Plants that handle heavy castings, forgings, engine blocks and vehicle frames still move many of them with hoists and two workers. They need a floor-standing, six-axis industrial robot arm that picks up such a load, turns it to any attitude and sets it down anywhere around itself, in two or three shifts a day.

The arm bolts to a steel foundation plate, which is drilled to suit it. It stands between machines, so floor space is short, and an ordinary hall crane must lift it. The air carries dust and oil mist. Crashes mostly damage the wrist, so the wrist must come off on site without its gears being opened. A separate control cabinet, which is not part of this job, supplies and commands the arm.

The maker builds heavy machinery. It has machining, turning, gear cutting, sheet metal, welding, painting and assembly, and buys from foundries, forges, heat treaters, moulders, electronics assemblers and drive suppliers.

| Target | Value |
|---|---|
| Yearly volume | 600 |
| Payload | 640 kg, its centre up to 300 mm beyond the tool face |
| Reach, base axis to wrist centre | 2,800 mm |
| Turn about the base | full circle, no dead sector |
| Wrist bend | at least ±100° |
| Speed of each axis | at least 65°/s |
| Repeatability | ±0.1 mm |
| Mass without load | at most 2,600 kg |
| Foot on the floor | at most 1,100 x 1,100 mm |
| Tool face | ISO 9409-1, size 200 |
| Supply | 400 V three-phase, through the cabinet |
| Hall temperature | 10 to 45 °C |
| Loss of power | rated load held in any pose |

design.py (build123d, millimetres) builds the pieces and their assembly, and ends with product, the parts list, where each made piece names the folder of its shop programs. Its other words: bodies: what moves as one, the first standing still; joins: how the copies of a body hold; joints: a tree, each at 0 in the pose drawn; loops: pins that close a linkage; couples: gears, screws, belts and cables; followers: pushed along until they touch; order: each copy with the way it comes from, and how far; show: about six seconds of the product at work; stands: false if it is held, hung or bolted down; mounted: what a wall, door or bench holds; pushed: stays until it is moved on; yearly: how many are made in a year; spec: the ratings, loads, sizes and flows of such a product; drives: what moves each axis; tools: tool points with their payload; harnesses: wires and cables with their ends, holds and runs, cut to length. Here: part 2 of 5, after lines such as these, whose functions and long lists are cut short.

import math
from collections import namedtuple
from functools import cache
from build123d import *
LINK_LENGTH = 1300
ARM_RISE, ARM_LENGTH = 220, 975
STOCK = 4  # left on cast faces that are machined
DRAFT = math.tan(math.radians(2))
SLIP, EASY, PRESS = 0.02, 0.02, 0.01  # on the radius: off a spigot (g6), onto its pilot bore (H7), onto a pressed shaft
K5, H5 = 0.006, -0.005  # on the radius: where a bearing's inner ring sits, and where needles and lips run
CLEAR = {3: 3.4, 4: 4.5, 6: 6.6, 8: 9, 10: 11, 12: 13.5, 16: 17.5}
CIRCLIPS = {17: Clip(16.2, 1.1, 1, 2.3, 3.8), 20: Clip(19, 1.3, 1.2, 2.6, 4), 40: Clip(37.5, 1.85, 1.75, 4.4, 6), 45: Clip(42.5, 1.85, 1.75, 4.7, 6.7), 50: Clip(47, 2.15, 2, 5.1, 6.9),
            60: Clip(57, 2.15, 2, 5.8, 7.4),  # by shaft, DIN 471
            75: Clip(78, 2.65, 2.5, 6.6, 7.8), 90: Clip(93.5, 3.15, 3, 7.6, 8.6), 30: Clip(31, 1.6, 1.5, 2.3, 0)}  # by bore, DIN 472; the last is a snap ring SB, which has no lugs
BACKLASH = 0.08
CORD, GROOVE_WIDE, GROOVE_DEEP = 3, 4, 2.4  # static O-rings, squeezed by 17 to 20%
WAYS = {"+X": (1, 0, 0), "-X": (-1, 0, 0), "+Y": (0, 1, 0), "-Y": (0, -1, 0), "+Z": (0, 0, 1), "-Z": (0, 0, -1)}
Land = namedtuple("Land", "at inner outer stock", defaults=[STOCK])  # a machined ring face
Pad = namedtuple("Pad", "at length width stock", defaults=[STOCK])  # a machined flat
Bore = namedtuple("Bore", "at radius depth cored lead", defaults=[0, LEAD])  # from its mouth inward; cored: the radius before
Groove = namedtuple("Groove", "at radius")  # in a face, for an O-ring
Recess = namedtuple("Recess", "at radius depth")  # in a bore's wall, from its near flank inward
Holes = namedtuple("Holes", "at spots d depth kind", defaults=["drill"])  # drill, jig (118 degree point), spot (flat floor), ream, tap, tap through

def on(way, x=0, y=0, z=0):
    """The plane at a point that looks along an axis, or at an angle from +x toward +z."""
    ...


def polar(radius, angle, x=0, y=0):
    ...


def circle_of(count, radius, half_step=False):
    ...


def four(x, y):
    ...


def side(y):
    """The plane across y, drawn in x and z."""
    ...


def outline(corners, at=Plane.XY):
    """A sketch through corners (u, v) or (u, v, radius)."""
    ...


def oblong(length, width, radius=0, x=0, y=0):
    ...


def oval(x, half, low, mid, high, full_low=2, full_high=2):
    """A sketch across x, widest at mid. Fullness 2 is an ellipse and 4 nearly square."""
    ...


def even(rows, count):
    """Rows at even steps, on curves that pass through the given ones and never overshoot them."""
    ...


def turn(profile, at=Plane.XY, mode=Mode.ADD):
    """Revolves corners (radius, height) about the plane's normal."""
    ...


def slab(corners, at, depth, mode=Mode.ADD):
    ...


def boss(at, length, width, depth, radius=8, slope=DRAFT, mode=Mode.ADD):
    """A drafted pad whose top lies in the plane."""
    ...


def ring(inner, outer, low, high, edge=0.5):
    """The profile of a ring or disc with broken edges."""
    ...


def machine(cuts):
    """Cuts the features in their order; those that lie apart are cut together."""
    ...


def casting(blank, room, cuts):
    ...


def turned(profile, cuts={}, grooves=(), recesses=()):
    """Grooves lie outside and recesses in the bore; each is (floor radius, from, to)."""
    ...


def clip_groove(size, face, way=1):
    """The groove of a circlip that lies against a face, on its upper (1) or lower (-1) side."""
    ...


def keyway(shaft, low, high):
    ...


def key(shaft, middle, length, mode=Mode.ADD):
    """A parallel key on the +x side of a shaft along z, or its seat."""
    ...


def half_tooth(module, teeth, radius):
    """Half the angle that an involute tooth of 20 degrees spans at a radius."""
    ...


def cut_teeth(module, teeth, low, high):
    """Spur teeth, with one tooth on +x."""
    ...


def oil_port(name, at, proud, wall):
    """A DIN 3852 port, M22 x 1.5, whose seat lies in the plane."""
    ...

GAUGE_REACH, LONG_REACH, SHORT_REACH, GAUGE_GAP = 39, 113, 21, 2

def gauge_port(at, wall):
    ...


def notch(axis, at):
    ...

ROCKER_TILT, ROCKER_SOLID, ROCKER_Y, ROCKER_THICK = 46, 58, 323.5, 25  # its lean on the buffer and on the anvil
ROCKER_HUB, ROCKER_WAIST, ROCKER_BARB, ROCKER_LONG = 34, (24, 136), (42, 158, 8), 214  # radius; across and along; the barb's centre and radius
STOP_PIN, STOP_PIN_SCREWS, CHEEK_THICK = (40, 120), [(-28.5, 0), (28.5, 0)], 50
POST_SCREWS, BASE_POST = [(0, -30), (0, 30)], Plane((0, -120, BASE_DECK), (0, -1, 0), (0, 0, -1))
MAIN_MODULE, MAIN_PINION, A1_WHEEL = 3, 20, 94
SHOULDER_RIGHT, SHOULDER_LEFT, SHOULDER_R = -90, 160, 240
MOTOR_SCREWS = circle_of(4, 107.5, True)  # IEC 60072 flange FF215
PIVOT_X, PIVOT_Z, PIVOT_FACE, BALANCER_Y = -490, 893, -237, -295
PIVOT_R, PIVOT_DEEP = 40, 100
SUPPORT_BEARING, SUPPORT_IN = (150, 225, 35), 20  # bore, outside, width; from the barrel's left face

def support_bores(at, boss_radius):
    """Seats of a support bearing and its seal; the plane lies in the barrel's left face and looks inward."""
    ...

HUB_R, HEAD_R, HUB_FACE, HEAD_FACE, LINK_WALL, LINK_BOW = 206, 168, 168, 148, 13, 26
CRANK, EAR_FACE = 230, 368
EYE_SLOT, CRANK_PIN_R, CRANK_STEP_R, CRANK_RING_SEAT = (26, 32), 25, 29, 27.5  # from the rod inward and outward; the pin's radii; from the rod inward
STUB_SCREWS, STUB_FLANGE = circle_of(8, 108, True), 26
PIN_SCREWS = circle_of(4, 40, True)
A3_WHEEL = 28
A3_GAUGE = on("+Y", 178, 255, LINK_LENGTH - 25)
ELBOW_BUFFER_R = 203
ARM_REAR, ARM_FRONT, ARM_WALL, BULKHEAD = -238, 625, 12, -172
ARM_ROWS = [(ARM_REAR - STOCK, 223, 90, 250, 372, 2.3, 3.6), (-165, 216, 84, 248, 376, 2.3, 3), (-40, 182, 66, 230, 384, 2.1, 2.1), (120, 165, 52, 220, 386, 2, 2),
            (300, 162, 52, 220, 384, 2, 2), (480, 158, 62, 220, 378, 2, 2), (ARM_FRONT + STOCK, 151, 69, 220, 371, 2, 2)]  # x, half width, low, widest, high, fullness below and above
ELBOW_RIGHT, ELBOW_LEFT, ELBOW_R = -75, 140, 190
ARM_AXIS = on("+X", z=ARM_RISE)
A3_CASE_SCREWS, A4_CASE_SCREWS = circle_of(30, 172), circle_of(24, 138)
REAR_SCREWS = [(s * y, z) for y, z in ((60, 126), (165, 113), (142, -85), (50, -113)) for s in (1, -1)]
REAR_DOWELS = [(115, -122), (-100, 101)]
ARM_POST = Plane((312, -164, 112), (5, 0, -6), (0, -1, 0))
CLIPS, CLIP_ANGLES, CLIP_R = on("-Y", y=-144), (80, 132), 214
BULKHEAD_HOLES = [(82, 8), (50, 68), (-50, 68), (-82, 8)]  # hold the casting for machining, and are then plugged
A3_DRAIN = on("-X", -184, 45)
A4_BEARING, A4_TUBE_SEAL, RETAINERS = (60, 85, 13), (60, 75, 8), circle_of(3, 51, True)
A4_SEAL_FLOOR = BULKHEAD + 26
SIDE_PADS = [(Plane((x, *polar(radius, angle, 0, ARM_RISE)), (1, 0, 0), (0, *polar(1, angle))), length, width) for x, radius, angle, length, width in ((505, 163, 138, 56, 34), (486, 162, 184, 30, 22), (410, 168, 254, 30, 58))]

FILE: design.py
ARM_CUTS = {
    "reducer face": Land(on("-Y", y=ELBOW_RIGHT), 128, 192),
    "A3 pilot": Bore(on("-Y", y=ELBOW_RIGHT), 155 + EASY, 20, 151),
    "A3 case screws": Holes(on("-Y", y=ELBOW_RIGHT), A3_CASE_SCREWS, 12, 28, "tap"),
    **support_bores(on("-Y", y=ELBOW_LEFT), 138),
    "post screws": Holes(ARM_POST, POST_SCREWS, 8, 18, "tap"),
    "clip threads": Holes(CLIPS, [polar(CLIP_R, angle) for angle in CLIP_ANGLES], 8, 12, "tap through"),
    "front face": Land(ARM_AXIS.offset(ARM_FRONT), 95, 160),
    "A4 pilot": Bore(ARM_AXIS.offset(ARM_FRONT), 118 + EASY, 15, 114),
    "A4 case screws": Holes(ARM_AXIS.offset(ARM_FRONT), A4_CASE_SCREWS, 10, 22, "tap"),
    "rear face": Pad(on("-X", ARM_REAR, 0, 231), 450, 296),
    "rear screws": Holes(on("-X", ARM_REAR, 0, ARM_RISE), [(y, -z) for y, z in REAR_SCREWS], 10, 20, "tap"),
    "rear dowels": Holes(on("-X", ARM_REAR, 0, ARM_RISE), REAR_DOWELS, 8, 12, "ream"),
    "bulkhead": Land(on("-X", BULKHEAD, 0, ARM_RISE), 0, 66),
    "bulkhead plugs": Holes(on("-X", BULKHEAD - STOCK, 0, ARM_RISE), [(y, -z) for y, z in BULKHEAD_HOLES], 14, 25, "tap through"),
    "tube bearing seat": Bore(on("-X", BULKHEAD, 0, ARM_RISE), A4_BEARING[1] / 2 + EASY / 2, A4_BEARING[2], 33.5),
    "tube seal seat": Bore(on("-X", BULKHEAD + A4_BEARING[2], 0, ARM_RISE), A4_TUBE_SEAL[1] / 2, A4_SEAL_FLOOR - BULKHEAD - A4_BEARING[2], 33.5),
    "tube retaining screws": Holes(on("-X", BULKHEAD, 0, ARM_RISE), RETAINERS, 8, 13, "tap"),
    "pad threads": Holes(SIDE_PADS[2][0], [(0, -16), (0, 16)], 8, 10, "tap"),
    **{f"load threads {x}": Holes(on("+Z", x, 0, 396), [(0, -25), (0, 25)], 10, 14, "tap") for x in (-60, 290)},
    **oil_port("A3 drain", A3_DRAIN, 8, 36),
    **notch(3, on("+Y", A3_GAUGE.origin.X, ELBOW_LEFT, A3_GAUGE.origin.Z - LINK_LENGTH)),
}


def hub_reliefs(grow):
    """The arches in which the A3 reducer and the links' heads turn."""
    turn([(0, -ELBOW_RIGHT + STOCK - grow), (195 + grow, -ELBOW_RIGHT + STOCK - grow), (199 + grow, 144 - grow), (234 + grow, 144 - grow, 10), (240 + grow, 260), (0, 260)], on("-Y"), Mode.SUBTRACT)
    turn([(0, ELBOW_LEFT - grow), (236 + grow, ELBOW_LEFT - grow, 8), (241 + grow, 260), (0, 260)], on("+Y"), Mode.SUBTRACT)


@cache
def arm_blank():
    web = lambda y, less: outline([(0, 0), (*polar(ELBOW_R - 4 - less, -25),), (215 - less, 45, 110), (400, 75 + less), (400, 200), (0, 200)], side(y))
    with BuildPart() as part:
        loft([oval(*row) for row in even(ARM_ROWS, 14)])
        turn([(0, -110), (ELBOW_R - 2, -110), (ELBOW_R + 2, 0), (ELBOW_R - 4, 160), (0, 160)], on("+Y"))
        loft([web(-62, 8), web(0, 0), web(62, 8)], ruled=True)
        hub_reliefs(0)
        for way, s in (("+Y", 1), ("-Y", -1)):
            x, z = polar(ELBOW_BUFFER_R + 12, 24)
            boss(Plane((x, s * 190, z), (x, 0, z), WAYS[way]), 36, 48, 190)  # stop ears
        boss(ARM_POST, 36, 90, 70)
        for x in (-60, 290):
            boss(on("+Z", x, 0, 396), 36, 84, 26, 12, 0.3)
        for at, length, width in SIDE_PADS:
            boss(at, length, width, 14, 6, 0.95 if at.z_dir.Z > 0 else 0.35)
        for y in (0, 102):
            turn([(0, -12), (11, -12), (10, 8, 2), (0, 8)], on(-97, y=y).offset(ELBOW_R + 2 - y * DRAFT))  # locating nubs
    return part.part


@cache
def arm_room():
    with BuildPart() as part:
        loft([oval(x, half - ARM_WALL, low + ARM_WALL, mid, high - ARM_WALL, *full) for x, half, low, mid, high, *full in even(ARM_ROWS, 14)])
        turn([(0, BULKHEAD + 20), (260, BULKHEAD + 20), (260, ARM_FRONT - 110), (114, ARM_FRONT - 34), (0, ARM_FRONT - 34)], ARM_AXIS, Mode.INTERSECT)
        turn(ring(0, 168, -200, 200), on("+Y"), Mode.SUBTRACT)
        turn(ring(0, 186, -200, -34), on("+Y"), Mode.SUBTRACT)
        extrude(oval(BULKHEAD - STOCK, 204, 119, 248, 322, 2.2, 3.6), 85, dir=(-1, 0, 0))  # the rear gears' oil room, which keeps a full wall to the arches
        hub_reliefs(ARM_WALL)
        boss(Plane(ARM_POST.offset(-34).origin, ARM_POST.x_dir, (0, 1, 0)), 30, 84, 32, mode=Mode.SUBTRACT)
        turn(ring(0, 114, ARM_FRONT - 60, ARM_FRONT + 25), ARM_AXIS)
        turn(ring(0, 64, BULKHEAD, A4_SEAL_FLOOR + 6), ARM_AXIS, Mode.SUBTRACT)
        turn(ring(0, 33.5, BULKHEAD - 10, A4_SEAL_FLOOR + 16), ARM_AXIS)
        turn([(0, -100), (151, -100), (151, 81), (108.5, 81), (108.5, 116), (101, 116), (101, 160), (0, 160)], on("+Y"))
    return part.part


def make_arm():
    return casting(arm_blank(), arm_room(), ARM_CUTS)


# ---------------------------------------------------------------- wrist, about its centre
WRIST_BODY_FACE, WRIST_BODY_FLANGE, WRIST_BODY_END = -328, -310, -235
NECK_FACE, NECK_R, TONGUE_R, TONGUE_RIGHT, TONGUE_LEFT = -262, 105, 86, -85, 76
A4_GAUGE_X, A4_GAUGE_WAY = -256, polar(1, -97.5)  # underneath, between two screws
A4_GAUGE = Plane((0, 0, A4_GAUGE_X), (0, 0, 1), (*A4_GAUGE_WAY, 0)).offset(NECK_R + GAUGE_GAP + SHORT_REACH)
WRIST_BODY_CUTS = {
    "rear face": Land(on("-Z", z=WRIST_BODY_FACE), 108, 152),
    "reducer pilot": Bore(on("-Z", z=WRIST_BODY_FACE), 118 + EASY, 11, 111),
    "case screws": Holes(on("-Z", z=WRIST_BODY_FACE), A4_CASE_SCREWS, CLEAR[10], 20),
    "seal seat": Bore(on("+Z", z=WRIST_BODY_END), 115, 14, 111),
    "screw seat": Land(on("+Z", z=WRIST_BODY_FLANGE), 129.2, 152, 2),
    **gauge_port(A4_GAUGE, 18),
}
NECK_ROWS = [(-233, 104, 104, 2), (-205, 96, 92, 2.1), (-155, 76, 68, 2.5), (-95, 73, 51, 5)]  # x, half width, half height, fullness
NECK_ROOT = [(-75, 77, 54, 7), (-52, 79, 68, 7)]  # it squares up and flares into both rims of the tongue
A4_CARRIER_SCREWS, A5_CARRIER_SCREWS, CARTRIDGE_SCREWS = circle_of(16, 78), circle_of(14, 71), circle_of(6, 38, True)
A5_FILL = on("+Z", z=TONGUE_R - 4)
CARTRIDGE_WAYS = circle_of(6, 38)  # let the oil of A6 through to the spur gears
A5_INPUT_BEARING, A5_NEEDLE, A5_INPUT_SEAL = (50, 110, 27), (50, 58, 20), (50, 65, 8)
A5_LOCATED_X, A5_NEEDLE_X = NECK_FACE + 6, -99  # their rear faces
A5_GAUGE = on("-Y", -100, -114)
NECK_CUTS = {
    "rear face": Land(on("-X", NECK_FACE), 48, 112),
    "seal track": Land(on("-X", -232), NECK_R, 125, 30),
    "A4 pilot": Bore(on("-X", NECK_FACE), 56 + EASY, A5_LOCATED_X - NECK_FACE, 51),
    "input bearing seat": Bore(on("-X", A5_LOCATED_X), A5_INPUT_BEARING[1] / 2 + EASY / 2, A5_INPUT_BEARING[2], 51, 0),
    "A4 carrier screws": Holes(on("-X", NECK_FACE), A4_CARRIER_SCREWS, 12, 24, "tap"),
    "input seal seat": Bore(on("-X", A5_NEEDLE_X - 12), A5_INPUT_SEAL[1] / 2, 12, 24, 0),
    "needle seat": Bore(on("-X", A5_NEEDLE_X), A5_NEEDLE[1] / 2 - PRESS, A5_NEEDLE[2], 24, 0),
    "hub way": Bore(on("-X", A5_NEEDLE_X + A5_NEEDLE[2]), 28, 13, 24, 0),
    "left face": Land(on("+Y", y=TONGUE_LEFT), 26, 90),
    "A5 pilot": Bore(on("+Y", y=TONGUE_LEFT), 56 + EASY, 24, 52),
    "A5 carrier screws": Holes(on("+Y", y=TONGUE_LEFT), A5_CARRIER_SCREWS, 12, 23, "tap"),
    "right face": Land(on("-Y", y=TONGUE_RIGHT), 24, 90),
    "cartridge seat": Bore(on("-Y", y=TONGUE_RIGHT), 31, 28, 27),
    "cartridge screws": Holes(on("-Y", y=TONGUE_RIGHT), CARTRIDGE_SCREWS, 6, 14, "tap"),
    **oil_port("A5 filler", A5_FILL, 4, 18),
    **notch(4, Plane((A4_GAUGE_X, 0, 0), (1, 0, 0), (0, *A4_GAUGE_WAY)).offset(NECK_R)), **notch(5, A5_GAUGE.offset(-GAUGE_REACH - GAUGE_GAP)),
}


def wrist_body_blank():
    return turned([(0, WRIST_BODY_FACE - STOCK), (149.2, WRIST_BODY_FACE - STOCK), (149.7, WRIST_BODY_FACE - 2), (149, WRIST_BODY_FLANGE + 2), (129, WRIST_BODY_FLANGE + 2), (127, WRIST_BODY_END, 6), (0, WRIST_BODY_END)])


def wrist_body_room():
    return turned([(0, WRIST_BODY_FACE - 24), (110, WRIST_BODY_FACE - 24), (111, WRIST_BODY_FACE - STOCK), (111, WRIST_BODY_END), (110, WRIST_BODY_END + 20), (0, WRIST_BODY_END + 20)])


def make_wrist_body():
    return casting(wrist_body_blank(), wrist_body_room(), WRIST_BODY_CUTS)


@cache
def neck_blank():
    with BuildPart() as part:
        loft([oval(x, half, -high, 0, high, n, n) for x, half, high, n in even(NECK_ROWS + NECK_ROOT, 20)])
        turn([(0, NECK_FACE - STOCK), (NECK_R + STOCK, NECK_FACE - STOCK), (NECK_R + STOCK, -228), (NECK_R - 10, -218), (0, -218)], on("+X"))
        turn(ring(0, TONGUE_R, TONGUE_RIGHT - STOCK, TONGUE_LEFT + STOCK), on("+Y"))
    return part.part


@cache
def neck_room():
    with BuildPart() as part:
        turn([(0, -285), (51, -285), (51, -165, 30), (38, -120), (24, -96), (24, -50), (0, -50)], on("+X"))
        turn([(0, -105), (27, -105), (27, -58), (52, -58), (74, -32, 10), (74, 30, 10), (52, 57), (52, 95), (0, 95)], on("+Y"))
        turn(ring(0, 18, -16, 0), A5_FILL, Mode.SUBTRACT)
    return part.part


def make_wrist_neck():
    return casting(neck_blank(), neck_room(), NECK_CUTS)


SPUR_MODULE, SPUR_TEETH = 2.5, 29
IDLER_X = SPUR_MODULE * SPUR_TEETH
CROSS_X = 2 * IDLER_X
DRUM_R, DRUM_IN, DRUM_FACE, CHEEK_IN, CHEEK_FLOOR, CHEEK_FACE, SWING_FACE = 150, 80, 176, -89, -118, -150, 220
CHEEK = [(-80, -82, 78), (212, -78, 30), (212, 78, 30), (-80, 82, 78)]
BRIDGE_ROWS = [(91, 116, 44, 3.5), (114, 118, 62, 3), (145, 121, 92, 2.5), (185, 124, 121, 2.05), (SWING_FACE + STOCK, 125, 125, 2)]  # x, half width, half height, fullness
COVER_SCREWS = [(x, s * z) for x, z in ((-60, 36), (0, 70), (62, 68), (124, 67), (196, 42)) for s in (1, -1)]
A5_CASE_SCREWS, DRUM_SCREWS, A6_CASE_SCREWS = circle_of(16, 123), circle_of(12, 141, True), circle_of(24, 113.5)
A6_FILL = on("-Z", 160, 0, -94)
A6_TEST_PIN = polar(113.5, 7.5)
SWING_CUTS = {
    "drum face": Land(on("+Y", y=DRUM_FACE), 90, 154),
    "flange room": Bore(on("+Y", y=DRUM_FACE), 134, 36, 108),
    "A5 pilot": Bore(on("+Y", y=140), 112 + EASY, 61, 108),
    "A5 case screws": Holes(on("+Y", y=140), A5_CASE_SCREWS, 10, 22, "tap"),
    "drum cover screws": Holes(on("+Y", y=DRUM_FACE), DRUM_SCREWS, 6, 14, "tap"),
    "cheek face": Pad(on("-Y", 66, CHEEK_FACE), 300, 170),
    "bearing seat": Bore(on("-Y", y=CHEEK_FLOOR), 57.5 - PRESS, 13, 51),
    "seal seat": Bore(on("-Y", y=CHEEK_FLOOR + 13), 55, 17, 51, 0),
    "cartridge room": Bore(on("-Y", CROSS_X, CHEEK_FLOOR), 45.5, TONGUE_RIGHT - CHEEK_FLOOR, 27),
    "cartridge seat": Bore(on("-Y", CROSS_X, TONGUE_RIGHT), 31, 60, 27),
    "cartridge screws": Holes(on("-Y", CROSS_X, TONGUE_RIGHT), CARTRIDGE_SCREWS, 6, 14, "tap"),
    "oil ways": Holes(on("-Y", CROSS_X, TONGUE_RIGHT), [spot for spot in CARTRIDGE_WAYS if spot[0] > 0], CLEAR[6], 64),
    "idler stud seat": Holes(on("-Y", IDLER_X, CHEEK_FLOOR), [(0, 0)], 26, 1, "spot"),
    "idler stud": Holes(on("-Y", IDLER_X, CHEEK_FLOOR + 1), [(0, 0)], 16, 19, "ream"),
    "side cover screws": Holes(on("-Y", y=CHEEK_FACE), COVER_SCREWS, 8, 16, "tap"),
    "front face": Land(on("+X", SWING_FACE), 66, 130),
    "A6 pilot": Bore(on("+X", SWING_FACE), 102 + EASY, 25, 42),
    "A6 case screws": Holes(on("+X", SWING_FACE), A6_CASE_SCREWS, 8, 17, "tap"),
    **oil_port("A6 filler", A6_FILL, 22, 54),
    "test pin": Holes(on("+X", SWING_FACE), [A6_TEST_PIN], 6, 12, "ream"),
    **gauge_port(A5_GAUGE, CHEEK_IN - A5_GAUGE.origin.Y),
}


@cache
def swing_blank():
    with BuildPart() as part:
        loft([oval(x, half, -high, 0, high, n, n) for x, half, high, n in even(BRIDGE_ROWS, 9)])
        turn([(0, DRUM_IN), (DRUM_R, DRUM_IN, 14), (DRUM_R, DRUM_FACE + STOCK), (0, DRUM_FACE + STOCK)], on("+Y"))
        loft([outline([(20, -high, 10), (front, -low, 30), (front, low, 30), (20, high, 10)], side(y)) for y, high, front, low in ((DRUM_IN + 2, 144, 214, 84), (165, 140, 146, 50))], ruled=True)
        slab(CHEEK, side(CHEEK_IN), CHEEK_IN - CHEEK_FACE + STOCK)
        slab(oblong(50, 28, 10, A5_GAUGE.origin.X + 11), side(CHEEK_IN), CHEEK_IN - A5_GAUGE.origin.Y)  # the gauge's lug
    return part.part


@cache
def swing_room():
    with BuildPart() as part:
        turn([(0, 60), (108, 60), (108, 144), (130, 144), (130, 195), (0, 195)], on("+Y"))
        slab([(0, -60), (195, -58, 54), (195, 58, 54), (0, 60)], side(CHEEK_FLOOR), 50)
        turn([(0, 0), (63, 0), (63, 50), (0, 50)], on("-Y", y=CHEEK_FLOOR))
        turn(ring(0, 51, 70, 130), on("-Y"))
        turn([(0, -100), (27, -100, 12), (27, 130), (0, 130)], on("-Y", CROSS_X))
        turn([(0, 106), (36, 106, 10), (42, 125), (42, 199), (98, 199), (98, 240), (0, 240)], on("+X"))
    return part.part


def make_swing_housing():
    return casting(swing_blank(), swing_room(), SWING_CUTS)


SIDE_COVER_CUTS = {
    "joint face": Pad(on("-Z", 66), 304, 174, 2),
    "screw seats": Holes(on("+Z", z=22), COVER_SCREWS, 15, 14, "spot"),
    "screws": Holes(on("+Z", z=8), COVER_SCREWS, CLEAR[8], 8),
}


@cache
def side_cover_blank():
    with BuildPart() as part:
        loft([outline([(x - math.copysign(ends, x), y - math.copysign(sides, y), r - ends) for x, y, r in CHEEK], on("+Z", z=z)) for z, ends, sides in ((-2, 0, 0), (10, 1, 1), (22, 8, 40))], ruled=True)
    return part.part


def make_side_cover():
    return casting(side_cover_blank(), None, SIDE_COVER_CUTS)


DRUM_COVER = [(0, -6), (136, -6), (137, -2), (147.5, -2), (147, 8), (133, 8), (118, 14), (0, 14)]  # as cast
DRUM_FILL = 12  # the oil plug's seat
DRUM_COVER_CUTS = {
    "inner face": Pad(on("-Z", z=-4), 280, 280, 2),
    "spigot": Land(on("-Z"), 133.8, 152, 6),
    "recess": Bore(on("-Z", z=-4), 104, 7, lead=0),
    "screws": Holes(on("+Z", z=8), DRUM_SCREWS, CLEAR[6], 8),
    "filler seat": Holes(on("+Z", z=DRUM_FILL + 2), [(0, 0)], 30, 2, "spot"),
    "filler": Holes(on("+Z", z=DRUM_FILL), [(0, 0)], 22, 9, "tap through"),
}


def drum_cover_blank():
    return turned(DRUM_COVER)


def make_drum_cover():
    return casting(drum_cover_blank(), None, DRUM_COVER_CUTS)


FLANGE_THICK, FLANGE_SCREWS, FLANGE_DOWEL = 34, circle_of(24, 76), [(52, 0)]
TOOL_FLANGE = [(0, -28), (40, -28), (40, -33), (41, -FLANGE_THICK), (122, -FLANGE_THICK), (125, -31), (125, -2), (123, 0), (63.5, 0), (62.5, -1), (62.5, -12), (0, -12)]  # ISO 9409-1-200
TOOL_FLANGE_CUTS = {
    "tool threads": Holes(Plane.XY, circle_of(12, 100, True), 16, FLANGE_THICK, "tap through"),
    "locating pin": Holes(Plane.XY, [(0, 100)], 12, 14, "ream"),
    "screw seats": Holes(Plane.XY, FLANGE_SCREWS, 15, 9, "spot"),
    "screws": Holes(on("+Z", z=-9), FLANGE_SCREWS, CLEAR[8], FLANGE_THICK - 9),
    "test pin": Holes(Plane.XY, [A6_TEST_PIN], 6, FLANGE_THICK + 1, "ream"),
    "dowel": Holes(on("-Z", z=-FLANGE_THICK), FLANGE_DOWEL, 8, 12, "ream"),
}


def make_tool_flange():
    return turned(TOOL_FLANGE, TOOL_FLANGE_CUTS)


# ---------------------------------------------------------------- main joints' small pieces
PLATE_THICK = 22
MOTOR_PLATE = oblong(200, 200, 40)
MOTOR_PLATE_SPIGOT, MOTOR_SEAL_R, STUB_SEAL_R = (60 - SLIP, 8), 64, 69
MOTOR_PLATE_CUTS = {
    "motor pilot": Bore(on("-Z"), 90 + EASY / 2, 5),
    "seal seat": Bore(on("-Z", z=5), 36, 10),
    "shaft way": Bore(on("-Z", z=15), 28, 15.5, lead=0),
    "screws": Holes(on("-Z"), MOTOR_SCREWS, CLEAR[12], PLATE_THICK),
    "O-ring groove": Groove(on("+Z", z=PLATE_THICK), MOTOR_SEAL_R),
}
A3_INPUT_BEARING, A3_INPUT_SEAT = (45, 100, 25), -1  # floats in the upper stub's bore, right behind the wheel
STUB_SHOULDER, STUB_R, STUB_BORE = SHOULDER_LEFT - HUB_FACE - SUPPORT_IN, SUPPORT_BEARING[0] / 2 + PRESS, A3_INPUT_BEARING[1] / 2 + EASY / 2
STUB_END = STUB_SHOULDER - SUPPORT_BEARING[2]
STUB_SHAFT = [(53, STUB_END), (STUB_R - 1, STUB_END), (STUB_R, STUB_END + 1.5), (STUB_R, STUB_SHOULDER), (83, STUB_SHOULDER), (83, STUB_SHOULDER + 1), (88.5, STUB_SHOULDER + 1), (90, STUB_SHOULDER + 3.5), (90, 0), (124, 0), (125 - SLIP, 1),
              (125 - SLIP, STUB_FLANGE - 3), (124, STUB_FLANGE), (STUB_SEAL_R + CORD / 2, STUB_FLANGE), (STUB_SEAL_R + CORD / 2, STUB_FLANGE - GROOVE_DEEP), (STUB_BORE, STUB_FLANGE - GROOVE_DEEP), (STUB_BORE, -4), (52, -10), (52, STUB_END + 1)]
STUB_SHAFT_CUTS = {"screws": Holes(on("+Z", z=STUB_FLANGE), STUB_SCREWS, 12, STUB_FLANGE, "tap through"), "retaining screws": Holes(on("-Z", z=STUB_END), circle_of(6, SUPPORT_BEARING[0] / 2 - 8.5), 8, 13, "tap")}
CABLE_SLEEVE = [(43, -8), (51, -8), (52, -7), (52, 0), (45 + 2 * PRESS, 0), (45 + 2 * PRESS, 110), (45 - SLIP, 112), (45 - SLIP, 256), (44, 260), (42, 260), (38, 252), (38, 0)]
ROCKER_CUTS = {"pivot": Bore(on("+Z", z=ROCKER_THICK), STOP_PIN[0] / 2 + 0.05, ROCKER_THICK + 0.5, ROCKER_THICK / 2)}


def rocker_outline():
    """The barbs' corners lie where the tangents from the waist and from the point meet."""
    *centre, radius = ROCKER_BARB
    rays = [(Vector(end), Vector(*centre) - Vector(end), way) for end, way in ((ROCKER_WAIST, -1), ((0, ROCKER_LONG), 1))]
    (a, u), (b, v) = [(end, ray.rotate(Axis.Z, way * math.degrees(math.asin(radius / ray.length)))) for end, ray, way in rays]
    barb = a + u * ((b - a).cross(v).Z / u.cross(v).Z)
    flank = [(ROCKER_HUB * (1 + (ROCKER_HUB - ROCKER_WAIST[0]) / ROCKER_WAIST[1]), -ROCKER_HUB, ROCKER_HUB - 2), (*ROCKER_WAIST, 6), (barb.X, barb.Y, radius)]
    return [*flank, (0, ROCKER_LONG, 30), *[(-x, y, r) for x, y, r in flank[::-1]]]


def plate(corners, thick, cuts={}, holes=(), windows=()):
    with BuildPart() as part:
        with BuildSketch():
            add(outline(corners))
            for window in windows:
                add(outline(window), mode=Mode.SUBTRACT)
            for spots, d in holes:
                with Locations(*spots):
                    Circle(d / 2, mode=Mode.SUBTRACT)
        extrude(amount=thick, dir=(0, 0, 1))
        machine(cuts)
    return part.part


def make_motor_plate():
    radius, high = MOTOR_PLATE_SPIGOT
    with BuildPart() as part:
        slab(MOTOR_PLATE, Plane.XY, PLATE_THICK)
        with BuildSketch(Plane.XY.offset(PLATE_THICK)):
            Circle(radius)
        extrude(amount=high)
        machine(MOTOR_PLATE_CUTS)
    return part.part


def make_stub_shaft():
    return turned(STUB_SHAFT, STUB_SHAFT_CUTS)


def make_cable_sleeve():
    return turned(CABLE_SLEEVE)


def make_trailing_stop():
    return plate(rocker_outline(), ROCKER_THICK, ROCKER_CUTS)


# ---------------------------------------------------------------- gears and shafts
# The spur gears run at up to 19 m/s. They are hobbed thick and case-hardened, and a gear shop then hones their flanks from the ground bore.
FLANK_STOCK, FLANK_GRADE = 0.04, 6  # a side; ISO 1328-1
Gear = namedtuple("Gear", "module teeth bore wide hub long keyed capped", defaults=[True, False])  # teeth from z = 0 to wide; a hub of that radius on to long
Mitre = namedtuple("Mitre", "module teeth bore wide hub front web back fine splined seat")  # from the cones' apex: the hub's ends and the web; the spline's module and end, and where the seat begins
Spline = namedtuple("Spline", "module teeth start end")
Nose = namedtuple("Nose", "corners grooves spline")
Shaft = namedtuple("Shaft", "profile keys grooves recesses splines socket", defaults=[(), (), (), None])  # keys: shaft, middle and length
CAP_R, CAP_DEEP = 20, 3.5  # seat of the disc that shuts a pinion's bore and keyway against the oil
REAR_MODULE, REAR_PINION, REAR_WHEEL = 3, 34, 62  # the pinion comes out through its motor's pilot
REAR_CENTRES, A4_MOTOR_ANGLE, A5_MOTOR_ANGLE = REAR_MODULE * (REAR_PINION + REAR_WHEEL) / 2, 10, 170
A1_PINION_GEAR = Gear(MAIN_MODULE, MAIN_PINION, 32, 34, 25, 95, capped=True)
A3_PINION_GEAR = Gear(MAIN_MODULE, MAIN_PINION, 32, 30, 25, 57, capped=True)
A3_WHEEL_GEAR = Gear(MAIN_MODULE, A3_WHEEL, 32, 30, 22, 48)
WRIST_PINION = Gear(REAR_MODULE, REAR_PINION, 20, 26, 22, 56)
A4_WHEEL = Gear(REAR_MODULE, REAR_WHEEL, 60, 26, 37.5, 34)
A5_WHEEL = Gear(REAR_MODULE, REAR_WHEEL, 40, 26, 28, 28)
SPUR_GEAR = Gear(SPUR_MODULE, SPUR_TEETH, 20, 20, 16, 28)
IDLER_GEAR = Gear(SPUR_MODULE, SPUR_TEETH, 26, 20, 20, 23.5, False)
A4_WHEEL_CUTS = {"screw ways": Holes(on("-Z"), RETAINERS, 25, A4_WHEEL.long)}
# Each mitre gear is centred by a ground seat and driven by a close involute spline. On the brake, with three teeth in four bearing, the flanks take 8 MPa at A5 and 26 at A6.
A5_MITRE, A6_MITRE = Mitre(3, 34, 40, 17, 27, 49, 49, 74, 0.8, 59, 68), Mitre(2.5, 22, 20, 10, 16, 19, 23, 38, 0.5, 26, 33)
SHIM = 1  # a stack at each end of a mitre gear, between a shoulder and a circlip; leaves go from one to the other until the mesh is right
A5_BEARING, A6_INPUT_BEARING, CROSS_BEARING, A6_NEEDLE, IDLER_NEEDLE = (40, 62, 12), (17, 30, 7), (20, 37, 9), (22, 28, 16), (20, 26, 20)
A4_GAP_SEAL, A5_GAP_SEAL, A6_INPUT_SEAL = (40, 47, 4), (22, 28, 4), (17, 30, 7)


def tip_of(teeth):
    return teeth.module * (teeth.teeth / 2 + 1)


def run_out(spline, way, long=14):
    """The neck below (-1) or above (1) a spline, into which the hob runs."""
    end = spline.end if way > 0 else spline.start
    return tip_of(spline) - 2.4 * spline.module, *sorted((end, end + way * long))


def mitre_nose(gear, way, apex=0):
    """The end of a shaft that lies above (1) or below (-1) its mitre gear's apex, from the shoulder outward."""
    seat, tips, end = gear.bore / 2 + K5, gear.bore / 2 - 0.1, gear.front - 2 - gear.bore / 10
    spline = Spline(gear.fine, round(gear.bore / gear.fine) - 2, *sorted(apex + way * z for z in (end, gear.splined)))
    corners = [(r, apex + way * z) for r, z in ((seat, gear.back + SHIM), (seat, gear.seat - 2), (tips, gear.seat - 3.5), (tips, end + 0.5), (tips - 0.5, end))]
    return Nose(corners, [clip_groove(gear.bore, apex + way * (gear.front - SHIM), -way), run_out(spline, way, gear.seat - gear.splined)], spline)


# Three connecting shafts, measured along the arm. Each ends in a sliding spline, so that the wrist comes off as a closed unit.
A4_WHEEL_X, A5_WHEEL_X, A5_TUBE_X, MOTOR_FACE = BULKHEAD - A4_WHEEL.long, ARM_REAR + A5_WHEEL.long, ARM_REAR - A5_BEARING[2], ARM_REAR - PLATE_THICK
A4_CLIP_X, PLUG_END, MOTOR_KEY = BULKHEAD + A4_BEARING[2], MOTOR_FACE - 38, (20, MOTOR_FACE - 19, 32)
A4_SPLINE, A5_SPLINE, A6_SOCKET = Spline(1, 54, 553, 583), Spline(1, 34, 673, 703), Spline(0.8, 19, 668, 690)
A4_TUBE = Shaft([(A4_GAP_SEAL[1] / 2, A4_WHEEL_X), (29, A4_WHEEL_X), (30 + PRESS, A4_WHEEL_X + 1), (30 + PRESS, A4_CLIP_X + 1), (30 + H5, A4_CLIP_X + 1), (30 + H5, A4_SPLINE.start - 23), (tip_of(A4_SPLINE), A4_SPLINE.start - 17),
                 (tip_of(A4_SPLINE), A4_SPLINE.end - 2), (26, A4_SPLINE.end), (24, A4_SPLINE.end), (23, A4_SPLINE.end - 1), (23, A4_WHEEL_X + A4_GAP_SEAL[2]), (A4_GAP_SEAL[1] / 2, A4_WHEEL_X + A4_GAP_SEAL[2])],
                [(60, A4_WHEEL_X + 17, 28)], [clip_groove(60, A4_CLIP_X), run_out(A4_SPLINE, -1)], splines=[A4_SPLINE])
A5_TUBE = Shaft([(A5_GAP_SEAL[1] / 2, A5_TUBE_X), (19, A5_TUBE_X), (20 + PRESS, A5_TUBE_X + 1), (20 + PRESS, A5_WHEEL_X + 1), (20 + H5, A5_WHEEL_X + 1), (20 + H5, A5_SPLINE.start - 23), (tip_of(A5_SPLINE), A5_SPLINE.start - 17),
                 (tip_of(A5_SPLINE), A5_SPLINE.end - 1.5), (16.5, A5_SPLINE.end), (13.5, A5_SPLINE.end), (12.5, A5_SPLINE.end - 1), (12.5, A5_TUBE_X + A5_GAP_SEAL[2]), (A5_GAP_SEAL[1] / 2, A5_TUBE_X + A5_GAP_SEAL[2])],
                [(40, A5_WHEEL_X - 14, 22)], [clip_groove(40, A5_WHEEL_X), run_out(A5_SPLINE, -1)], splines=[A5_SPLINE])

# Pressed into its motor and carried by the spline, the A6 shaft whirls at 4600 rpm; it runs at 3100.
A6_SHAFT = Shaft([(0, PLUG_END + 1), (9, PLUG_END + 1), (10 + PRESS, PLUG_END + 2), (10 + PRESS, MOTOR_FACE), (11 + H5, MOTOR_FACE), (11 + H5, A6_SOCKET.end - 4), (9.8, A6_SOCKET.end), (8.6, A6_SOCKET.end),
                  (6.75, A6_SOCKET.end - 2), (6.75, A6_SOCKET.start - 6), (0, A6_SOCKET.start - 6)], [MOTOR_KEY], recesses=[(8.6, A6_SOCKET.start - 5, A6_SOCKET.start)], socket=A6_SOCKET)
PINION_END = A4_WHEEL_X + A4_WHEEL.wide
PINION_SHAFT = Shaft(ring(0, 10 + PRESS, PLUG_END, PINION_END, 1), [MOTOR_KEY, (20, PINION_END - WRIST_PINION.long / 2, 32)])
# The wrist's own input shafts, measured from its centre. Each is located by a ball bearing at the rear and runs in needles behind its gear.
A5_SOCKET, A6_SPLINE = A5_SPLINE._replace(start=-302, end=-277), A6_SOCKET._replace(start=-306, end=-286)
A5_NOSE, A6_NOSE, CROSS_NOSE = mitre_nose(A5_MITRE, -1), mitre_nose(A6_MITRE, -1), mitre_nose(A6_MITRE, 1)
A5_SOCKET_FLOOR, A5_INPUT_END, A6_INPUT_END, A6_SEAL_X, A6_LOCATED_X = A5_SPLINE.end - ARM_LENGTH + 1, A5_NOSE.spline.end, A6_NOSE.spline.end, -269, -259
A5_SHOULDER, A6_SHOULDER, A5_CLIP_X, A6_STEP_X = -A5_MITRE.back - SHIM, -A6_MITRE.back - SHIM, A5_LOCATED_X + A5_INPUT_BEARING[2], A6_LOCATED_X + A6_INPUT_BEARING[2]
A5_INPUT = Shaft([(18.3, A5_SOCKET.start), (24, A5_SOCKET.start), (25 + K5, A5_SOCKET.start + 1), (25 + K5, A5_CLIP_X + 1), (25 + H5, A5_CLIP_X + 1), (25 + H5, A5_SHOULDER - 4), (23.2, A5_SHOULDER),
                  *A5_NOSE.corners, (14.5, A5_INPUT_END), (14 - PRESS, A5_INPUT_END - 1), (14 - PRESS, A5_INPUT_END - 1 - A6_NEEDLE[2]), (12.5, A5_INPUT_END - 1 - A6_NEEDLE[2]),
                  (12.5, A6_STEP_X), (15 - H5, A6_STEP_X), (15 - H5, A5_SOCKET_FLOOR + 1), (15.4, A5_SOCKET_FLOOR), (16, A5_SOCKET_FLOOR), (16, A5_SOCKET.start + 2)],
                 [], [clip_groove(50, A5_LOCATED_X, -1), clip_groove(50, A5_CLIP_X), *A5_NOSE.grooves],
                 [(18.5, A5_SOCKET.end, A5_SOCKET_FLOOR), clip_groove(30, A6_LOCATED_X, -1)], [A5_NOSE.spline], A5_SOCKET)
A6_INPUT = Shaft([(0, A6_SPLINE.start), (6.5, A6_SPLINE.start), (tip_of(A6_SPLINE), A6_SPLINE.start + 2), (tip_of(A6_SPLINE), A6_SEAL_X - 2), (8.5 + K5, A6_SEAL_X), (8.5 + K5, A6_STEP_X), (10, A6_STEP_X), (11 + H5, A6_STEP_X + 3),
                  (11 + H5, A6_SHOULDER), *A6_NOSE.corners, (0, A6_INPUT_END)], [], [run_out(A6_SPLINE, 1), clip_groove(17, A6_LOCATED_X, -1), *A6_NOSE.grooves], splines=[A6_SPLINE, A6_NOSE.spline])
CROSS_END, CROSS_COLLAR = SPUR_GEAR.long - CHEEK_FLOOR, (CROSS_BEARING[2] - A6_SHOULDER, -CHEEK_FLOOR - CROSS_BEARING[2])
CROSS_SHAFT = Shaft([(0, -A6_INPUT_END), *CROSS_NOSE.corners[:0:-1], (10 + K5, CROSS_COLLAR[0]), (12, CROSS_COLLAR[0]), (12, CROSS_COLLAR[1]), (10 + K5, CROSS_COLLAR[1]), (10 + K5, CROSS_END - 1), (9, CROSS_END), (0, CROSS_END)],
                    [(20, CROSS_END - SPUR_GEAR.long / 2, 14)], CROSS_NOSE.grooves, splines=[CROSS_NOSE.spline])
TRUNNION_R = 45 - SLIP / 2  # g6: the cheek's bearing floats on it, and the A5 reducer alone places the swing housing sideways
CARTRIDGE = [(19, -46), (30, -46), (31 - SLIP, -45), (31 - SLIP, 0), (44, 0), (TRUNNION_R, 2), (TRUNNION_R, 32.5), (44.5, 33), (19, 33), (18.5 - PRESS, 32.5), (18.5 - PRESS, 24), (16.5, 24), (16.5, -37), (18.5 - PRESS, -37), (18.5 - PRESS, -45.5)]
CARTRIDGE_CUTS = {"screws": Holes(on("+Z", z=33), CARTRIDGE_SCREWS, CLEAR[6], 33), "oil ways": Holes(on("+Z", z=33), CARTRIDGE_WAYS, CLEAR[6], 33)}
IDLER_STUD = [(0, -17), (7, -17), (8 + 2 * PRESS, -15), (8 + 2 * PRESS, 0), (12.5, 0), (12.5, 8.8), (10 - PRESS, 8.8), (10 - PRESS, 31.5), (9, 32.5), (0, 32.5)]
REAR_PLUGS = [(0, 86), (0, -86)]
MOTOR_SPOTS = [polar(REAR_CENTRES, A4_MOTOR_ANGLE), polar(REAR_CENTRES, A5_MOTOR_ANGLE), (0, 0)]
WRIST_MOTOR_SCREWS = circle_of(4, 82.5, True)
REAR_PLATE = [(218, 150, 90), (-218, 150, 90), (-218, -55, 50), (-75, -130, 150), (75, -130, 150), (218, -55, 50)]
REAR_PLATE_CUTS = {
    **{f"A{k} motor pilot": Bore(on("+Z", x, y, PLATE_THICK), 55 + EASY / 2, PLATE_THICK + 0.5, lead=0) for k, (x, y) in zip((4, 5), MOTOR_SPOTS)},
    "tube bearing seat": Bore(on("+Z", z=PLATE_THICK), A5_BEARING[1] / 2 + EASY / 2, A5_BEARING[2]),
    "shaft way": Bore(on("+Z", z=10), 27, 8, lead=0),
    "screws": Holes(on("+Z", z=PLATE_THICK), REAR_SCREWS, CLEAR[10], PLATE_THICK),
    "dowels": Holes(on("+Z", z=PLATE_THICK), [(y, -z) for y, z in REAR_DOWELS], 8, 10, "ream"),
    "A6 motor pilot": Bore(on("-Z"), 55 + EASY / 2, 4),
    "motor screws": Holes(on("-Z"), [(x + u, -y - v) for x, y in MOTOR_SPOTS for u, v in WRIST_MOTOR_SCREWS], 10, PLATE_THICK, "tap through"),
    "filler and drain": Holes(on("-Z"), REAR_PLUGS, 22, PLATE_THICK, "tap through"),
}


def make_rear_plate():
    return plate(REAR_PLATE, PLATE_THICK, REAR_PLATE_CUTS)


def gear_bore(gear):
    """The radius of the bore: keyed gears are shrunk on, and the idler grips its needle cup."""
    return gear.bore / 2 - PRESS


def gear_profile(gear, stock=0):
    bore, tip = gear_bore(gear) - stock, tip_of(gear)
    mouth = [(bore, CAP_DEEP), (CAP_R, CAP_DEEP), (CAP_R, 0.4), (CAP_R + 0.4, 0)] if gear.capped else [(bore, 1), (bore + 1, 0)]
    return [*mouth, (tip - 1, 0), (tip, 1), (tip, gear.wide - 1), (tip - 1, gear.wide), (gear.hub, gear.wide), (gear.hub, gear.long - 1), (gear.hub - 1, gear.long), (bore + 0.5, gear.long), (bore, gear.long - 0.5)]


def spur(gear, cuts={}):
    with BuildPart() as part:
        turn(gear_profile(gear))
        cut_teeth(gear.module, gear.teeth, -1, gear.wide + 1)
        if gear.keyed:
            keyway(gear.bore, 0, gear.long)
        machine(cuts)
    return part.part


def make_a1_pinion():
    return spur(A1_PINION_GEAR)


def make_a3_pinion():
    return spur(A3_PINION_GEAR)


def make_a3_wheel():
    return spur(A3_WHEEL_GEAR)


def make_wrist_pinion():
    return spur(WRIST_PINION)


def make_a4_wheel():
    return spur(A4_WHEEL, A4_WHEEL_CUTS)


def make_a5_wheel():
    return spur(A5_WHEEL)


def make_spur_gear():
    return spur(SPUR_GEAR)


def make_idler_gear():
    return spur(IDLER_GEAR)


def socket_outline(spline, play=BACKLASH):
    """The broach that makes a spline's socket."""
    radii = [tip_of(spline) + spline.module * share for share in (-2.1, -1.3, -0.5, 0.2)]
    half = lambda r: half_tooth(spline.module, spline.teeth, r) + math.degrees(play / 2 / r)
    return [polar(r, k * 360 / spline.teeth - way * half(r)) for k in range(spline.teeth) for way in (1, -1) for r in radii[::way]]


def broach(spline, play=BACKLASH):
    slab(socket_outline(spline, play), on("+Z", z=spline.start), spline.end - spline.start, Mode.SUBTRACT)


def drive_shaft(shaft):
    with BuildPart() as part:
        add(turned(shaft.profile, grooves=shaft.grooves, recesses=shaft.recesses))
        for seat in shaft.keys:
            key(*seat, Mode.SUBTRACT)
        for spline in shaft.splines:
            cut_teeth(spline.module, spline.teeth, spline.start - 1, spline.end + 1)
        if shaft.socket:
            broach(shaft.socket)
    return part.part


def make_a4_drive_tube():
    return drive_shaft(A4_TUBE)


def make_a5_drive_tube():
    return drive_shaft(A5_TUBE)


def make_a6_drive_shaft():
    return drive_shaft(A6_SHAFT)


def make_a5_input_shaft():
    return drive_shaft(A5_INPUT)


def make_a6_input_shaft():
    return drive_shaft(A6_INPUT)


def make_pinion_shaft():
    return drive_shaft(PINION_SHAFT)


def make_cross_shaft():
    return drive_shaft(CROSS_SHAFT)


def make_bearing_cartridge():
    return turned(CARTRIDGE, CARTRIDGE_CUTS)


def make_idler_stud():
    return turned(IDLER_STUD)


# ---------------------------------------------------------------- counterbalance, measured from its rear pivot
# Oil in front of the piston pulls the rod in. Three accumulators, charged with nitrogen to 145 bar, are filled with oil to 150 bar at 20 C with the links upright.
# With the links level the stroke is 249. Real nitrogen then gives 267 bar after a quick move and 212 at rest, which takes 18.5 and 14.7 kN m off A2.
# After a quick move to the end of A2's range (stroke 324) it gives 338 bar at 20 C, and 391 bar, or 120 kN, at 55 C. The O-rings are of 90 Shore.
TOP_BAR, RATED_BAR = 395, 450
PIVOT_BEARING, CRANK_BEARING = (60, 90, 44, 36, 80), (50, 75, 35, 28, 66)  # ISO 12240-1 E: bore, outside, widths of the inner and the outer ring, sphere
BARREL_R, BARREL_BORE, BARREL_START, BARREL_END, BARREL_SPIGOT = 52.5, 40, 58, 550, 47
MANIFOLD_START, MANIFOLD_THICK, MANIFOLD_BORE, GLAND_R, NUT_THREAD = 478, 50, 49.5, 41, 95
PORT, MANIFOLD_END = MANIFOLD_START + MANIFOLD_THICK / 2, MANIFOLD_START + MANIFOLD_THICK
# The ports open into wider steps, inside and outside, so that no seal is pushed over their edges. The only weld lies 30 behind the piston's travel.
CYLINDER_BARREL = [(BARREL_BORE, BARREL_START), (BARREL_SPIGOT - 1, BARREL_START), (BARREL_SPIGOT, BARREL_START + 1), (BARREL_SPIGOT, 80), (BARREL_R, 88), (BARREL_R, MANIFOLD_START), (MANIFOLD_BORE - SLIP, MANIFOLD_START),
                   (MANIFOLD_BORE - SLIP, PORT - 11), (MANIFOLD_BORE - 1 - SLIP, PORT - 8), (MANIFOLD_BORE - 1 - SLIP, MANIFOLD_END - 3), (NUT_THREAD / 2, MANIFOLD_END), (NUT_THREAD / 2, BARREL_END - 1.5), (NUT_THREAD / 2 - 1.5, BARREL_END),
                   (GLAND_R + 1.5, BARREL_END), (GLAND_R, BARREL_END - 5), (GLAND_R, PORT - 8), (BARREL_BORE, PORT - 12)]
BARREL_RELIEF = (NUT_THREAD / 2 - 1.5, MANIFOLD_END + 1, MANIFOLD_END + 5)
BARREL_CUTS = {"breather": Holes(on("-Y", 0, -BARREL_R, 96), [(0, 0)], 8, 14, "tap through"),
               **{f"port {way}": Holes(on(way, 0, s * MANIFOLD_BORE, PORT), [(0, 0)], 12, 12) for way, s in (("+Y", 1), ("-Y", -1))}}
EYE_SEAT, EYE_HALF = PIVOT_BEARING[1] / 2 - PRESS, PIVOT_BEARING[3] / 2
EYE_R, EYE_FACE = 74, 54
CYLINDER_EYE = [(43, -EYE_FACE), (EYE_R - 5, -EYE_FACE), (EYE_R, 5 - EYE_FACE), (EYE_R, EYE_FACE - 5), (EYE_R - 5, EYE_FACE), (47, EYE_FACE), (46, EYE_FACE - 1), (46, 28), (EYE_SEAT, 26), (EYE_SEAT, -EYE_HALF), (42, -EYE_HALF), (42, 1 - EYE_FACE)]
CYLINDER_EYE_RECESS = clip_groove(90, EYE_HALF)
CYLINDER_EYE_CUTS = {"barrel socket": Bore(on("+X", EYE_R), BARREL_SPIGOT + 0.1, EYE_R - BARREL_START, lead=0)}
# The manifold is a yoke on two O-rings, which the gland nut clamps to the barrel's shoulder. Each port has a bonded seal on a milled face.
MANIFOLD_ARM, MANIFOLD_HALF, MANIFOLD_PORTS, BONDED = 158, 22.5, [(128, 0), (-128, 0)], 1.5
MANIFOLD = [(sx * x, sy * y, r) for sx, sy in four(1, 1) for x, y, r in [(MANIFOLD_ARM, MANIFOLD_HALF, 6), (71, MANIFOLD_HALF, 30), (27.5, 66, 64)][::sx * sy]]
MANIFOLD_SEALS = [(MANIFOLD_BORE, 8), (MANIFOLD_BORE - 1, MANIFOLD_THICK - 9)]  # radius, height
MANIFOLD_CUTS = {
    "front bore": Bore(on("+Z", z=MANIFOLD_THICK), MANIFOLD_BORE - 1, 20),
    "rear bore": Bore(on("-Z"), MANIFOLD_BORE, MANIFOLD_THICK - 16),
    **{f"O-ring groove {k}": Recess(on("-Z", z=z - GROOVE_WIDE / 2), radius + GROOVE_DEEP, GROOVE_WIDE) for k, (radius, z) in enumerate(MANIFOLD_SEALS, 1)},
    "front ports": Holes(on("+Z", z=MANIFOLD_THICK), MANIFOLD_PORTS, 18, 14, "tap"),
    "rear ports": Holes(on("-Z"), MANIFOLD_PORTS, 18, 14, "tap"),
    "cross ways": Holes(on("-Z"), MANIFOLD_PORTS, 14, MANIFOLD_THICK - 16),
    **{f"end port {way}": Holes(on(way, s * MANIFOLD_ARM, 0, MANIFOLD_THICK / 2), [(0, 0)], 14, 13, "tap") for way, s in (("+X", 1), ("-X", -1))},
    **{f"oil way {way}": Holes(on(way, s * MANIFOLD_ARM, 0, MANIFOLD_THICK / 2), [(0, 0)], 12, MANIFOLD_ARM - MANIFOLD_BORE + 1) for way, s in (("+X", 1), ("-X", -1))},
    "fill port": Holes(on("+Y", MANIFOLD_PORTS[1][0], MANIFOLD_HALF, MANIFOLD_THICK / 2), [(0, 0)], 14, 12, "tap"),
    "fill way": Holes(on("+Y", MANIFOLD_PORTS[1][0], MANIFOLD_HALF, MANIFOLD_THICK / 2), [(0, 0)], 8, MANIFOLD_HALF - 2),
}
ROD_R, ROD_LONG, EYE_NECK, PISTON_LONG = 25, 495, 102, 62
GLAND_FLANGE, NOSE_R, NOSE_END, NUT_END = 8, 36, 39, 22  # from the barrel's end
GLAND = [(ROD_R + 0.7, -39), (GLAND_R - 1, -39), (GLAND_R - SLIP, -38), (GLAND_R - SLIP, 0.2), (GLAND_R + 5, 0.2), (GLAND_R + 5, GLAND_FLANGE), (NOSE_R, GLAND_FLANGE), (NOSE_R, NOSE_END - 1), (NOSE_R - 1, NOSE_END),
         (ROD_R + 2, NOSE_END), (ROD_R + 2, NOSE_END - 5), (ROD_R + 0.15, NOSE_END - 5), (ROD_R + 0.15, -38.5)]
GLAND_GROOVE, PISTON_GROOVE = (GLAND_R - 2.8, -34, -29.2), (BARREL_BORE - 5, 20, 28)
GUIDE_GROOVES, ROD_SEAL_GROOVE, WIPER_GROOVE = [(ROD_R + 1.55, z, z + 9.7) for z in (-35, 12)], (ROD_R + 5, -18, -10), (ROD_R + 4, NOSE_END - 8, NOSE_END - 3)  # ISO 10766, 5597 and 6195
GLAND_RECESSES = [*GUIDE_GROOVES, ROD_SEAL_GROOVE, WIPER_GROOVE]
NUT_R, NUT_START = 64, MANIFOLD_END - BARREL_END
GLAND_NUT = [(NUT_THREAD / 2 + 1, NUT_START), (NUT_R - 1, NUT_START), (NUT_R, NUT_START + 1), (NUT_R, NUT_END - 4), (NUT_R - 4, NUT_END), (NOSE_R + 1, NUT_END), (NOSE_R + 0.5, NUT_END - 0.5), (NOSE_R + 0.5, GLAND_FLANGE), (NUT_THREAD / 2, GLAND_FLANGE), (NUT_THREAD / 2, NUT_START + 1)]
NUT_RIBS, NUT_RELIEF = [(NUT_R - 3, z, z + 4) for z in (-14, -5, 4)], (NUT_THREAD / 2 + 0.5, GLAND_FLANGE - 6, GLAND_FLANGE)
GLAND_NUT_CUTS = {"spanner holes": Holes(on("+Z", z=NUT_END), circle_of(4, NUT_R - 10, True), 6, 6, "jig")}
PISTON = ring(0, BARREL_BORE - 0.05, 0, PISTON_LONG, 1)
# Piston and eye are tightened on the rod's shoulders with 860 N m, which gives 150 kN: more than the rod ever pulls. The rod is held by its flats, which never reach the gland.
# Even if that were lost, a full stroke at 55 C would swing the threads by 36 MPa each way, where they bear 42 without end.
ROD_THREAD, ROD_STUD, ROD_RELIEF, ROD_FILLET = 36, 42, 6, 2  # M36 x 2 after ISO 4395, and its length; the relief's width and corners
PISTON_CUTS = {"rod thread": Holes(on("+Z", z=PISTON_LONG), [(0, 0)], ROD_THREAD, ROD_STUD + 3, "tap"),  # blind, so that no oil passes
               "spanner holes": Holes(on("-Z"), circle_of(4, 28), 10, 10, "jig")}
STUD = [(0, ROD_STUD), (ROD_THREAD / 2 - 1.5, ROD_STUD), (ROD_THREAD / 2, ROD_STUD - 1.5), (ROD_THREAD / 2, 0), (ROD_R - 1.5, 0), (ROD_R, -4)]
PISTON_ROD = [(r, -z) for r, z in STUD] + [(r, ROD_LONG + z) for r, z in STUD[::-1]]
ROD_RELIEFS = [(ROD_THREAD / 2 - 1.5, z, z + ROD_RELIEF) for z in (-ROD_RELIEF, ROD_LONG)]
ROD_CUTS = {f"spanner flat {way}": Pad(on(way, s * 23, 0, 14), 24, 20, ROD_R - 23) for way, s in (("+X", 1), ("-X", -1))}
ROD_EYE_R, ROD_EYE_WIDE = 55, 48
ROD_EYE = [(x, s * y, r) for s in (-1, 1) for x, y, r in [(-EYE_NECK, 29, 3), (-49, 29, 30), (-23, ROD_EYE_R, 53), (23, ROD_EYE_R, 53), (ROD_EYE_R, 23, 53)][::-s]]
ROD_EYE_RIM = (ROD_EYE_WIDE - CRANK_BEARING[3]) / 2
ROD_EYE_CUTS = {"bearing seat": Bore(on("+Z", z=ROD_EYE_WIDE), CRANK_BEARING[1] / 2 - PRESS, ROD_EYE_WIDE - ROD_EYE_RIM), "shoulder": Bore(on("+Z", z=ROD_EYE_RIM), 34.5, ROD_EYE_RIM + 0.5, lead=0),
                "circlip groove": Recess(on("+Z", z=ROD_EYE_WIDE - ROD_EYE_RIM + CIRCLIPS[75].wide), CIRCLIPS[75].groove / 2, CIRCLIPS[75].wide),
                "rod thread": Holes(on("-X", -EYE_NECK, 0, ROD_EYE_WIDE / 2), [(0, 0)], ROD_THREAD, ROD_STUD + 3, "tap")}
EAR_OUT, PIVOT_FLOOR = EAR_FACE + BALANCER_Y, BALANCER_Y - PIVOT_FACE - PIVOT_DEEP
CRANK_HALF, PIVOT_HALF, PIVOT_SEAT = CRANK_BEARING[2] / 2, PIVOT_BEARING[2] / 2, PIVOT_BEARING[0] / 2 - SLIP / 2
# The crank pin slides in. Its step holds the bearing's inner ring against a distance ring, clear of both ears.
CRANK_PIN = [(0, -55), (CRANK_PIN_R - 1.5, -55), (CRANK_PIN_R - SLIP / 2, -51), (CRANK_PIN_R - SLIP / 2, CRANK_HALF + 0.1), (CRANK_STEP_R - 0.5, CRANK_HALF + 0.1), (CRANK_STEP_R - SLIP / 2, CRANK_HALF + 2), (CRANK_STEP_R - SLIP / 2, EAR_OUT),
             (50, EAR_OUT), (50, EAR_OUT + 7), (49, EAR_OUT + 8), (0, EAR_OUT + 8)]
CRANK_PIN_CUTS = {"screws": Holes(on("+Z", z=EAR_OUT + 8), PIN_SCREWS, CLEAR[8], 8), "puller thread": Holes(on("+Z", z=EAR_OUT + 8), [(0, 0)], 12, 20, "tap")}
# At 120 kN the pivot pin bends with 138 MPa at the column's face and 124 MPa at its fillet. A screw through it holds it on the floor of its seat.
PIVOT_PIN = [(0, PIVOT_FLOOR), (PIVOT_R - 1.5, PIVOT_FLOOR), (PIVOT_R + 3 * PRESS, PIVOT_FLOOR + 4), (PIVOT_R + 3 * PRESS, -PIVOT_HALF - 4), (PIVOT_R - 4, -PIVOT_HALF), (PIVOT_SEAT, -PIVOT_HALF, 1),
             (PIVOT_SEAT, PIVOT_HALF - 2.5), (PIVOT_SEAT - 1, PIVOT_HALF - 0.5), (0, PIVOT_HALF - 0.5)]
PIVOT_PIN_CUTS = {"cap screws": Holes(on("+Z", z=PIVOT_HALF - 0.5), circle_of(3, 21), 8, 18, "tap"), "screw seat": Holes(on("+Z", z=PIVOT_HALF - 0.5), [(0, 0)], 26, 43.5, "spot"),
                  "screw": Holes(on("+Z", z=PIVOT_HALF - 44), [(0, 0)], CLEAR[16], PIVOT_HALF - 44 - PIVOT_FLOOR)}
CAP_FACE = EYE_FACE + 10
PIVOT_CAP = [(0, PIVOT_HALF), (33, PIVOT_HALF), (34, PIVOT_HALF + 1), (34, EYE_FACE + 2), (58, EYE_FACE + 2), (58, CAP_FACE - 2), (56, CAP_FACE), (0, CAP_FACE)]
